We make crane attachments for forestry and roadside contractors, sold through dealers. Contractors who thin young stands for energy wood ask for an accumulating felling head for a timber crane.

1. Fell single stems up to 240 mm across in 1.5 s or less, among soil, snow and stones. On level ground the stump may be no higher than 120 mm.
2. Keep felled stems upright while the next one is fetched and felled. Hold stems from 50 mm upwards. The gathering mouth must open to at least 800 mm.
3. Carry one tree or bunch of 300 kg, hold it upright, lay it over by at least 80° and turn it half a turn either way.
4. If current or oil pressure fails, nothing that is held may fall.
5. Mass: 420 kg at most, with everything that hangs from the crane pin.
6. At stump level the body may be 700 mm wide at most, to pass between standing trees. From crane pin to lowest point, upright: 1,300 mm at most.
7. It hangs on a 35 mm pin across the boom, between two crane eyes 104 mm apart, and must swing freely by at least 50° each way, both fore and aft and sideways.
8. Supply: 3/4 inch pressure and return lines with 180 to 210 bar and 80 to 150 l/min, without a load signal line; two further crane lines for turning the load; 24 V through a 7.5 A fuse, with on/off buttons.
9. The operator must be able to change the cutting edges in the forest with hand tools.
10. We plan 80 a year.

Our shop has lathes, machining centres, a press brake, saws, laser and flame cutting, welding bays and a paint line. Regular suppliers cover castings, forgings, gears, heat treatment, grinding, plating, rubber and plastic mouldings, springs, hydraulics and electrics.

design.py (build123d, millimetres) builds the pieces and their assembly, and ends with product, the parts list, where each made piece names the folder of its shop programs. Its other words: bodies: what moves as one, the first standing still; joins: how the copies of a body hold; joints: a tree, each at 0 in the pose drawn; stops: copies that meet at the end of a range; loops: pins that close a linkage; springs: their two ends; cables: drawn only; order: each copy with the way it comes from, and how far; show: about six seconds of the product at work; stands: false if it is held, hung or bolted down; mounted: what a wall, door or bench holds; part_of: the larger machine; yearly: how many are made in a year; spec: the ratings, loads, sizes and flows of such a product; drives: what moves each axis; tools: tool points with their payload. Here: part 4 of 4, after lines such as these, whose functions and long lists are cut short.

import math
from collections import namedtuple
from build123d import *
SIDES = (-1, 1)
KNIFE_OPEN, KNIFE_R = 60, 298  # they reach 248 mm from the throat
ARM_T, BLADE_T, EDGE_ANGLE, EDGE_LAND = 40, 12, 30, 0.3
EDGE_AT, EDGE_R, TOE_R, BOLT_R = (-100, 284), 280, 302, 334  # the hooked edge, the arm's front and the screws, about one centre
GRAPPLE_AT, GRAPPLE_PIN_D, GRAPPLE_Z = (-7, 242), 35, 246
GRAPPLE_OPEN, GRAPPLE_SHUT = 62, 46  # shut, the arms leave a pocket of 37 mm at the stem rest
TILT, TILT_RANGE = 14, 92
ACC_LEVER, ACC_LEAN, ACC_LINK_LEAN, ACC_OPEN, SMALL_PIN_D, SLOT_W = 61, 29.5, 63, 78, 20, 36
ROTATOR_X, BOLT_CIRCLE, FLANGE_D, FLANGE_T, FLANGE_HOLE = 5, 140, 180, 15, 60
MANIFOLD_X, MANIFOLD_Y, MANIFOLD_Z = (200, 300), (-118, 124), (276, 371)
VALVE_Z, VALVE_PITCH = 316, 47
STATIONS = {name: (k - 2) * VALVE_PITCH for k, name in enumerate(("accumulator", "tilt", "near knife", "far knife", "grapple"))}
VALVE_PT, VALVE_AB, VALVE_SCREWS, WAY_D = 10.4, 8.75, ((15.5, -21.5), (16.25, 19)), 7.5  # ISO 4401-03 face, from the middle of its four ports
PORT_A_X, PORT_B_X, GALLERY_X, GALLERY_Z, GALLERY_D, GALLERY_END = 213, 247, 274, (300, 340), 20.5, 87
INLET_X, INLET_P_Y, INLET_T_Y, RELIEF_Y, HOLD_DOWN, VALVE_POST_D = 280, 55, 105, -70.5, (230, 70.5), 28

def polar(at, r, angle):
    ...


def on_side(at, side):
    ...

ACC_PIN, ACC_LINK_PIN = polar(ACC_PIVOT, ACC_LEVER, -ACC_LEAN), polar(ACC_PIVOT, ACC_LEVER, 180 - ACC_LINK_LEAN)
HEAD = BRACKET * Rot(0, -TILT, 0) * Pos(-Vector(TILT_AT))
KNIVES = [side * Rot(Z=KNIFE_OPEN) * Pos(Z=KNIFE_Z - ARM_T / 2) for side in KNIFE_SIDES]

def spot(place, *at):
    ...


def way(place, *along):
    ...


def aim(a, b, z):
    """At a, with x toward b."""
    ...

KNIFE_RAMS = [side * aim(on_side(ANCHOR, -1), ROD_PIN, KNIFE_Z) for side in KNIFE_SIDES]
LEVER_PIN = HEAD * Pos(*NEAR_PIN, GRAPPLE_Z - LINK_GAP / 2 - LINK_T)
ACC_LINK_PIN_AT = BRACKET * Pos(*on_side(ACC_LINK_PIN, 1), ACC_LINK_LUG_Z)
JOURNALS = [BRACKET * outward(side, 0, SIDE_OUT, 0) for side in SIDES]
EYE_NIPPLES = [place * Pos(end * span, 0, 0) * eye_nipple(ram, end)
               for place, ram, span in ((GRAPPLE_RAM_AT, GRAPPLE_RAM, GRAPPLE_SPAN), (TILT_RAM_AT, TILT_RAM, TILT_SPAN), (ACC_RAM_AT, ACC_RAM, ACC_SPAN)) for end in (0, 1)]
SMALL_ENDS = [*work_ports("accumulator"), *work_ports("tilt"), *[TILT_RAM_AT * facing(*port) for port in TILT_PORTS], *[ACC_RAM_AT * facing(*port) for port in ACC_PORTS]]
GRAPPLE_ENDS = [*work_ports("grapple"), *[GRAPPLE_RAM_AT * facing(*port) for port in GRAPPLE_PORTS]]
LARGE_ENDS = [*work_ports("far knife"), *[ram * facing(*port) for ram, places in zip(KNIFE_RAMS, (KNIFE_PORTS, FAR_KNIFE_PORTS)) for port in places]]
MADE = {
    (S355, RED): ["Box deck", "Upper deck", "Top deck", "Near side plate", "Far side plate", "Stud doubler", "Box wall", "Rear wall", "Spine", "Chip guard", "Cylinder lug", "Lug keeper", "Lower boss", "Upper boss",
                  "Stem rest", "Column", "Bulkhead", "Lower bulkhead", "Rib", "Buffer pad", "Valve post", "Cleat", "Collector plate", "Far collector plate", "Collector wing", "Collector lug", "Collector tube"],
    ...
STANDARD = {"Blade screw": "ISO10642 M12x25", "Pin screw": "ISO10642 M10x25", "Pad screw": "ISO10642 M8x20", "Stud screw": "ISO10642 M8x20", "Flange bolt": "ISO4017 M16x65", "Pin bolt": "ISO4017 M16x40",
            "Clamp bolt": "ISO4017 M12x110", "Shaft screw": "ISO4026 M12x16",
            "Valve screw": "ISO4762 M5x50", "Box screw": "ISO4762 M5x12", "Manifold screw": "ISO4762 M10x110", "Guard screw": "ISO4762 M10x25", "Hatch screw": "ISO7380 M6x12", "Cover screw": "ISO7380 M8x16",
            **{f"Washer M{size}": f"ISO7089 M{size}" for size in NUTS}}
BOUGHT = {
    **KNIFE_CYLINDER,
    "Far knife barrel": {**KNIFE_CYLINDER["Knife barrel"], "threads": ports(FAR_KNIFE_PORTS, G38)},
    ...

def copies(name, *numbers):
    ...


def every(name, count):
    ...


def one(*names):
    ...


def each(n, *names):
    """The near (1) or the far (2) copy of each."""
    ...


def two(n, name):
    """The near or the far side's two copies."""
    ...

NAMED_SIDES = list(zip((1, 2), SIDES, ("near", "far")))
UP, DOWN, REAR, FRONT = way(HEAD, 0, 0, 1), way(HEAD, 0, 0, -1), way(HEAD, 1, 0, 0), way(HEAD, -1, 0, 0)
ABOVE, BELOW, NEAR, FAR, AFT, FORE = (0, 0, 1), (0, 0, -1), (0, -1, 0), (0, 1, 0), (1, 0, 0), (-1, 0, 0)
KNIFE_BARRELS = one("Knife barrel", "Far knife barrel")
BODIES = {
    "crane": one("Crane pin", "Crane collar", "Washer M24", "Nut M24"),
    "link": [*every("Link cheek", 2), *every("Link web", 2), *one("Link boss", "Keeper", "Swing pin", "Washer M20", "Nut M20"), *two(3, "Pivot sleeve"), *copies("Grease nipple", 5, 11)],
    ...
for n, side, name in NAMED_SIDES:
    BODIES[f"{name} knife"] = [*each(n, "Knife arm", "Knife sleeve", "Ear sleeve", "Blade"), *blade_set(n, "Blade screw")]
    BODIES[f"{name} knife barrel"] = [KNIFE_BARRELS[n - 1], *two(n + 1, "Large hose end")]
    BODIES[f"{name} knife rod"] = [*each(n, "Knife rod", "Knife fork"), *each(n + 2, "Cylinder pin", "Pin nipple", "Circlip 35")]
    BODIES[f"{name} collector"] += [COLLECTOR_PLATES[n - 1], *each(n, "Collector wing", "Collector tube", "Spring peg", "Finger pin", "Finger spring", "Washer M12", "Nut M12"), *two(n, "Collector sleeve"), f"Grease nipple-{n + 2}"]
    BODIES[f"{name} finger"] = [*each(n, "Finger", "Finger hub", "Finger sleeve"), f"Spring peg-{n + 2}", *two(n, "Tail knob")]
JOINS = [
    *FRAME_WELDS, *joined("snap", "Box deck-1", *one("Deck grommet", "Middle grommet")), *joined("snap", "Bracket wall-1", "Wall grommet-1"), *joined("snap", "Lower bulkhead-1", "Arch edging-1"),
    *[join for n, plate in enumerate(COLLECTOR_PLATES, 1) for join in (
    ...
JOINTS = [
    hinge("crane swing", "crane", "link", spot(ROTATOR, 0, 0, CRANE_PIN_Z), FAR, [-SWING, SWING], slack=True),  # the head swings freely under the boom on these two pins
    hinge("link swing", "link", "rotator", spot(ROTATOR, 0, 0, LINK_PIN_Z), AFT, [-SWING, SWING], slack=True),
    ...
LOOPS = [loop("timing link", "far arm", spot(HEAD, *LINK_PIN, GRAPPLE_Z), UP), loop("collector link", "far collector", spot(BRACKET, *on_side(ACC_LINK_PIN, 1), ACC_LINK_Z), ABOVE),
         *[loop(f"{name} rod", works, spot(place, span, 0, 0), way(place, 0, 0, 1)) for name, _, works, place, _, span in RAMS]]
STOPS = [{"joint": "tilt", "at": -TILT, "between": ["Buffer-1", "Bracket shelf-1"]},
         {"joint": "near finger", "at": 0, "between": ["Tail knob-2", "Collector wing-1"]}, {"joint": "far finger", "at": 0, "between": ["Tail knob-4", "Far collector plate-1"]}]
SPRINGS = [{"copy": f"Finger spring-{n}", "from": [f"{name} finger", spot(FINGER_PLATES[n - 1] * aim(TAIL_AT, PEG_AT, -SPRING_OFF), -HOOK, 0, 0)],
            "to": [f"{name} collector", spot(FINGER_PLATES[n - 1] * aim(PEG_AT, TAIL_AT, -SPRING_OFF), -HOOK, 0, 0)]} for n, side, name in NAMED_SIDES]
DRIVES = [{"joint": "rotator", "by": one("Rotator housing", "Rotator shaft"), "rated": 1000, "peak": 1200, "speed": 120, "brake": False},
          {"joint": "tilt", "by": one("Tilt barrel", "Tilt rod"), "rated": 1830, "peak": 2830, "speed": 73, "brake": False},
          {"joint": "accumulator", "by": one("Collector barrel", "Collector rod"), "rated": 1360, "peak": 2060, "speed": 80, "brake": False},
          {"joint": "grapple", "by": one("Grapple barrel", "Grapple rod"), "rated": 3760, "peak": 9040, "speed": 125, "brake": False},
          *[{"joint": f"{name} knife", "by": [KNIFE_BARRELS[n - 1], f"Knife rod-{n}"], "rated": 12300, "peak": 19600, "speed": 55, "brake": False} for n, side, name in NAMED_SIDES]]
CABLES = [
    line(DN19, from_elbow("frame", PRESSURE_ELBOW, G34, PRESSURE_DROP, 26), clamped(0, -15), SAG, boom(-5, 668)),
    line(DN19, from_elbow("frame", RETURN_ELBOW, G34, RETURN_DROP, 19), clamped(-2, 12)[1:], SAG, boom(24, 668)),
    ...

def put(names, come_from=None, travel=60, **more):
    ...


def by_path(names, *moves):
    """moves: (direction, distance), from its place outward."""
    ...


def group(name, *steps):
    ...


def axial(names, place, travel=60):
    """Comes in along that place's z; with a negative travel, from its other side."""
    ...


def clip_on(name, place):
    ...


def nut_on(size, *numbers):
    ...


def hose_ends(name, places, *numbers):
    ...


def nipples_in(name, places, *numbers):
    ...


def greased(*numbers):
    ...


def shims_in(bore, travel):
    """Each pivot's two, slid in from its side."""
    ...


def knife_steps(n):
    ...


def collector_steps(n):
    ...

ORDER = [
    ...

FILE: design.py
    by_path("@far arm", (FRONT, 3), (FAR, 700)), put("@near arm", NEAR, 250), put("Lever pin-1", DOWN, 130), clip_on("Circlip 30-1", LEVER_PIN), *shims_in(35, 100),
    *[step for n in (1, 2) for step in (group(f"grapple pin {n}", put(f"Grapple pin-{n}"), put(f"Pin cap-{n}", DOWN, 20), put(f"Pin screw-{n}", DOWN, 30)), put(f"@grapple pin {n}", DOWN, 480))],
    put(two(5, "Washer M16"), UP, 20), put(every("Pin bolt", 2), UP, 50),

    *[step for n in (1, 2) for step in (group(f"knife cylinder {n}", put([KNIFE_BARRELS[n - 1], *each(n, "Knife rod", "Knife fork")]), *hose_ends("Large hose end", LARGE_ENDS, 2 * n + 1, 2 * n + 2)),
                                        put(f"@knife cylinder {n}", way(KNIFE_RAMS[n - 1], 1, 0, 0), 600), group(f"knife {n}", *knife_steps(n)))],
    group("scissors", put("Shim 56-1"), put("Thrust washer-1", UP, 20), put("@knife 1", UP, 20), put("Thrust washer-2", UP, 20), put("@knife 2", UP, 20), put("Thrust washer-3", UP, 20), put("Shim 56-2", UP, 20)),
    put("@scissors", FRONT, 300), by_path("Knife nut-1", (NEAR, 100), (FRONT, 200)), put("Knife pin-1", DOWN, 200), put("Knife nipple-1", DOWN, 25),
    put(every("Cylinder pin", 4), DOWN, 170), put(every("Pin nipple", 4), DOWN, 100), put(every("Circlip 35", 4), UP, 8),

    *collector_steps(1), *collector_steps(2),
    group("adapter", put("Adapter flange-1"), put("Adapter hub-1", ABOVE, 20)),
    group("collector link", put("Collector link-1"), put(every("Link bush", 2), ABOVE, 15)),
    group("collector cylinder", put(one("Collector barrel", "Collector rod", "Collector eye")), *nipples_in("Eye nipple", EYE_NIPPLES, 5, 6)),
    group("bracket", put("Bracket shelf-1"), put(one("Bracket post", "Bracket wall"), ABOVE, 20), put("Bracket roof-1", ABOVE, 20), put("Bracket leg-1", NEAR, 30), put("Bracket leg-2", FAR, 30),
          put(each(1, "Bracket stud", "Tilt sleeve"), NEAR, 30), put("Tilt sleeve-2", FAR, 30), *greased(9, 10),
          *[axial(name, journal, -30) for n, journal in enumerate(JOURNALS, 1) for name in (f"Shim 30-{2 * n - 1}", f"Tilt journal-{n}")],
          put("@adapter", ABOVE, 20), put(every("Flange bolt", 6), ABOVE, 75), put("Wall grommet-1", AFT, 25),
          *[by_path(copies(f"{name} M16", *numbers), (BELOW, 35), (out, 300)) for numbers, out in (((1, 6), AFT), ((2, 3, 4, 5), (-1, 0.3, 0))) for name in ("Washer", "Nut")],
          put("@collector 2", FAR, 300), put("@collector link", way(aim(on_side(ACC_LINK_PIN, 1), ACC_PIN, 0), 1, 0, 0), 420), put("Collector link pin-1", BELOW, 33), clip_on("Circlip 20-3", ACC_LINK_PIN_AT),
          put("@collector cylinder", NEAR, 450), put(two(4, "Small hose end"), AFT, 200), put("Link spacer-1", AFT, 50), put("@collector 1", NEAR, 300), *shims_in(25, 100),
          put(every("Collector pin", 2), BELOW, 180), *nut_on(16, 7, 8), put(every("Collector lever pin", 2), BELOW, 90), put(every("Circlip 20", 2), ABOVE, 8)),
    put("@bracket", ABOVE, 250), by_path("Tilt bolt-1", (FAR, 65), (REAR, 300)), by_path("Tilt bolt-2", (NEAR, 65), (REAR, 300)),
    *[axial(name, journal, 45) for n, journal in enumerate(JOURNALS, 1) for name in (f"Shim 30-{2 * n}", f"Large washer-{n}", f"Nut M16-{n + 8}")],

    group("valve block", put("Manifold-1"), put("Gallery plug-1", NEAR, 15), put("Gallery plug-2", FAR, 15), put([*every("Throttled valve", 2), *every("Valve", 2), "Grapple valve-1"], FRONT, 20),
          put(every("Valve screw", 20), FRONT, 65), put(one("Relief valve", "Junction box"), UP, 70), put(every("Box screw", 2), UP, 20),
          *hose_ends("Small hose end", SMALL_ENDS, 1, 2, 3, 4), *hose_ends("Large hose end", LARGE_ENDS, 1, 2), *hose_ends("Grapple hose end", GRAPPLE_ENDS, 1, 2),
          put("Short elbow-1", DOWN, 15), put("Return elbow-1", DOWN, 15), put("Long elbow-1", DOWN, 15), put("Pressure elbow-1", DOWN, 15)),
    by_path("@valve block", (REAR, 3.5), (UP, 50), (REAR, 6), (UP, 16), (REAR, 200)), *[by_path(f"Manifold screw-{n}", (UP, 114), ((0, side, 0), 30), (REAR, 200)) for n, side, _ in NAMED_SIDES],
    group("cover", put("Cover back-1"), put("Near cover side-1", NEAR, 20), put("Far cover side-1", FAR, 20)), put("@cover", REAR, 220), put(every("Cover screw", 2), REAR, 25), by_path("Cover screw-3", (UP, 20), (REAR, 250)),
    put("Hose clamp-1", UP, 30), put(every("Clamp bolt", 2), UP, 120),
    group("tilt cylinder", put(one("Tilt barrel", "Tilt rod", "Tilt eye")), *hose_ends("Small hose end", SMALL_ENDS, 5, 6), *nipples_in("Eye nipple", EYE_NIPPLES, 3, 4)),
    put("@tilt cylinder", NEAR, 40), put(every("Stud cap", 2), NEAR, 20), put(every("Stud screw", 2), NEAR, 30),

    group("guard", put("Guard plate-1"), put("Guard loop-1", BELOW, 20)),
    put(one("Rotator housing", "Rotator shaft"), ABOVE, 70), put("Cross pin-1", FORE, 140), *nut_on(24, 2), put("Shaft screw-1", FAR, 25), put(copies("Short elbow", 2, 3), AFT, 15),
    put("@guard", ABOVE, 140), put(every("Guard screw", 4), ABOVE, 35),
    group("link", put("Link boss-1"), put("Link cheek-1", FORE, 20), put(every("Link web", 2), AFT, 90), put("Link cheek-2", AFT, 20), put("Keeper-1", FORE, 20),
          put("Pivot sleeve-5", FAR, 45), put("Pivot sleeve-6", NEAR, 45), *greased(5)),
    put("@link", ABOVE, 100), put("Swing pin-1", FORE, 140), *nut_on(20, 1), *greased(11), put("Crane pin-1", NEAR, 180), put("Crane collar-1", FAR, 70), *nut_on(24, 1)]


def pose(seconds, rotator, tilt, grapple, knives, accumulator, fingers=0):
    return {"seconds": seconds, "move": {"crane swing": 0, "link swing": 0, "rotator": rotator, "tilt": tilt, "grapple": grapple, "near knife": knives, "far knife": knives,
                                         "accumulator": accumulator, "near finger": fingers, "far finger": fingers}}


SHOW = [pose(0.5, 0, -TILT, -GRAPPLE_OPEN, 0, 0),  # upright and open, against the stem
        pose(0.7, 0, -TILT, 25, 0, 0),  # grip
        pose(1.1, 0, -TILT, 25, KNIFE_OPEN, 0),  # cut
        pose(0.5, 0, -TILT, 25, KNIFE_OPEN, -ACC_OPEN / 2, 30),  # the fingers draw out from behind the new stem
        pose(0.5, 0, -TILT, 25, KNIFE_OPEN, -ACC_OPEN),
        pose(1, 0, -TILT, 25, KNIFE_OPEN, 0),  # and close round the bunch
        pose(1, 0, -TILT, 25, KNIFE_OPEN, -ACC_OPEN),  # the upper arms don't tilt, so they leave the bunch to the grapple
        pose(1.5, -60, TILT_RANGE - TILT, 25, 0, -ACC_OPEN),  # turn and lay it down
        pose(0.7, -60, TILT_RANGE - TILT, -GRAPPLE_OPEN, 0, -ACC_OPEN),  # let go
        pose(1.3, 0, 0, 0, 0, 0)]


def oil(start, end, bore):
    return {"of": "hydraulic oil", "bar": 210, "in": spot(HEAD, *start), "out": spot(HEAD, *end), "bore": bore}


# The manifold's passages: pressure port to each valve, each valve to its two work ports and to the return port
FACE_X, PORT_Z = MANIFOLD_X[0] + 1, MANIFOLD_Z[0] + 1
FLOWS = [flow for y in STATIONS.values() for flow in (
    oil((INLET_X, INLET_P_Y, PORT_Z), (FACE_X, y - VALVE_PT, VALVE_Z), WAY_D - 1), oil((FACE_X, y + VALVE_PT, VALVE_Z), (INLET_X, INLET_T_Y, PORT_Z), WAY_D - 1),
    *[oil((FACE_X, y, VALVE_Z + side * VALVE_AB), (x, y, PORT_Z), WAY_D - 1) for side, x in zip(SIDES, (PORT_A_X, PORT_B_X))])]
CUT_AT = polar(EDGE_AT, EDGE_R + 18, -104)  # where a 240 mm stem bears on the blade
# Both blades bear at once and balance each other within the box, as do the two arms; they are listed one by one
LOADS = [{"in": "Manifold-1", "bar": 210},
         *[{"on": f"Blade-{n}", "newtons": 95000, "way": way(knife, 0, -1, 0), "at": spot(knife, *CUT_AT, ARM_T - BLADE_T / 2)} for n, knife in enumerate(KNIVES, 1)],
         {"on": "Near tip-1", "newtons": 12000, "way": NEAR}, {"on": "Far tip-1", "newtons": 12000, "way": FAR},
         {"on": "Box deck-1", "newtons": 3000}]

product = {
    "name": "Accumulating energy wood felling head",
    "yearly": 80,
    "pieces": {**{name: {"folder": name.removeprefix("Lug ").lower().replace(" ", "_"), "material": material, "finish": finish} for (material, finish), names in MADE.items() for name in names},
               **{name: {"bought": size} for name, size in STANDARD.items()}, **BOUGHT},
    "bodies": BODIES, "joins": JOINS, "joints": JOINTS, "loops": LOOPS, "stops": STOPS, "springs": SPRINGS, "drives": DRIVES, "cables": CABLES, "order": ORDER, "show": SHOW,
    "tools": [{"on": "Stem rest-1", "at": spot(HEAD, -170, 0, GRAPPLE_Z), "payload_kg": 300}],
    "stands": False, "mounted": one("Crane pin", "Crane collar"), "part_of": "timber crane",
    "spec": {"grams": 365000,
             "volts": 24, "flows": FLOWS, "mates": [["Manifold-1", "G3/4"], ["Bracket roof-1", f"PCD {BOLT_CIRCLE}"]],
             "loads": LOADS},
}
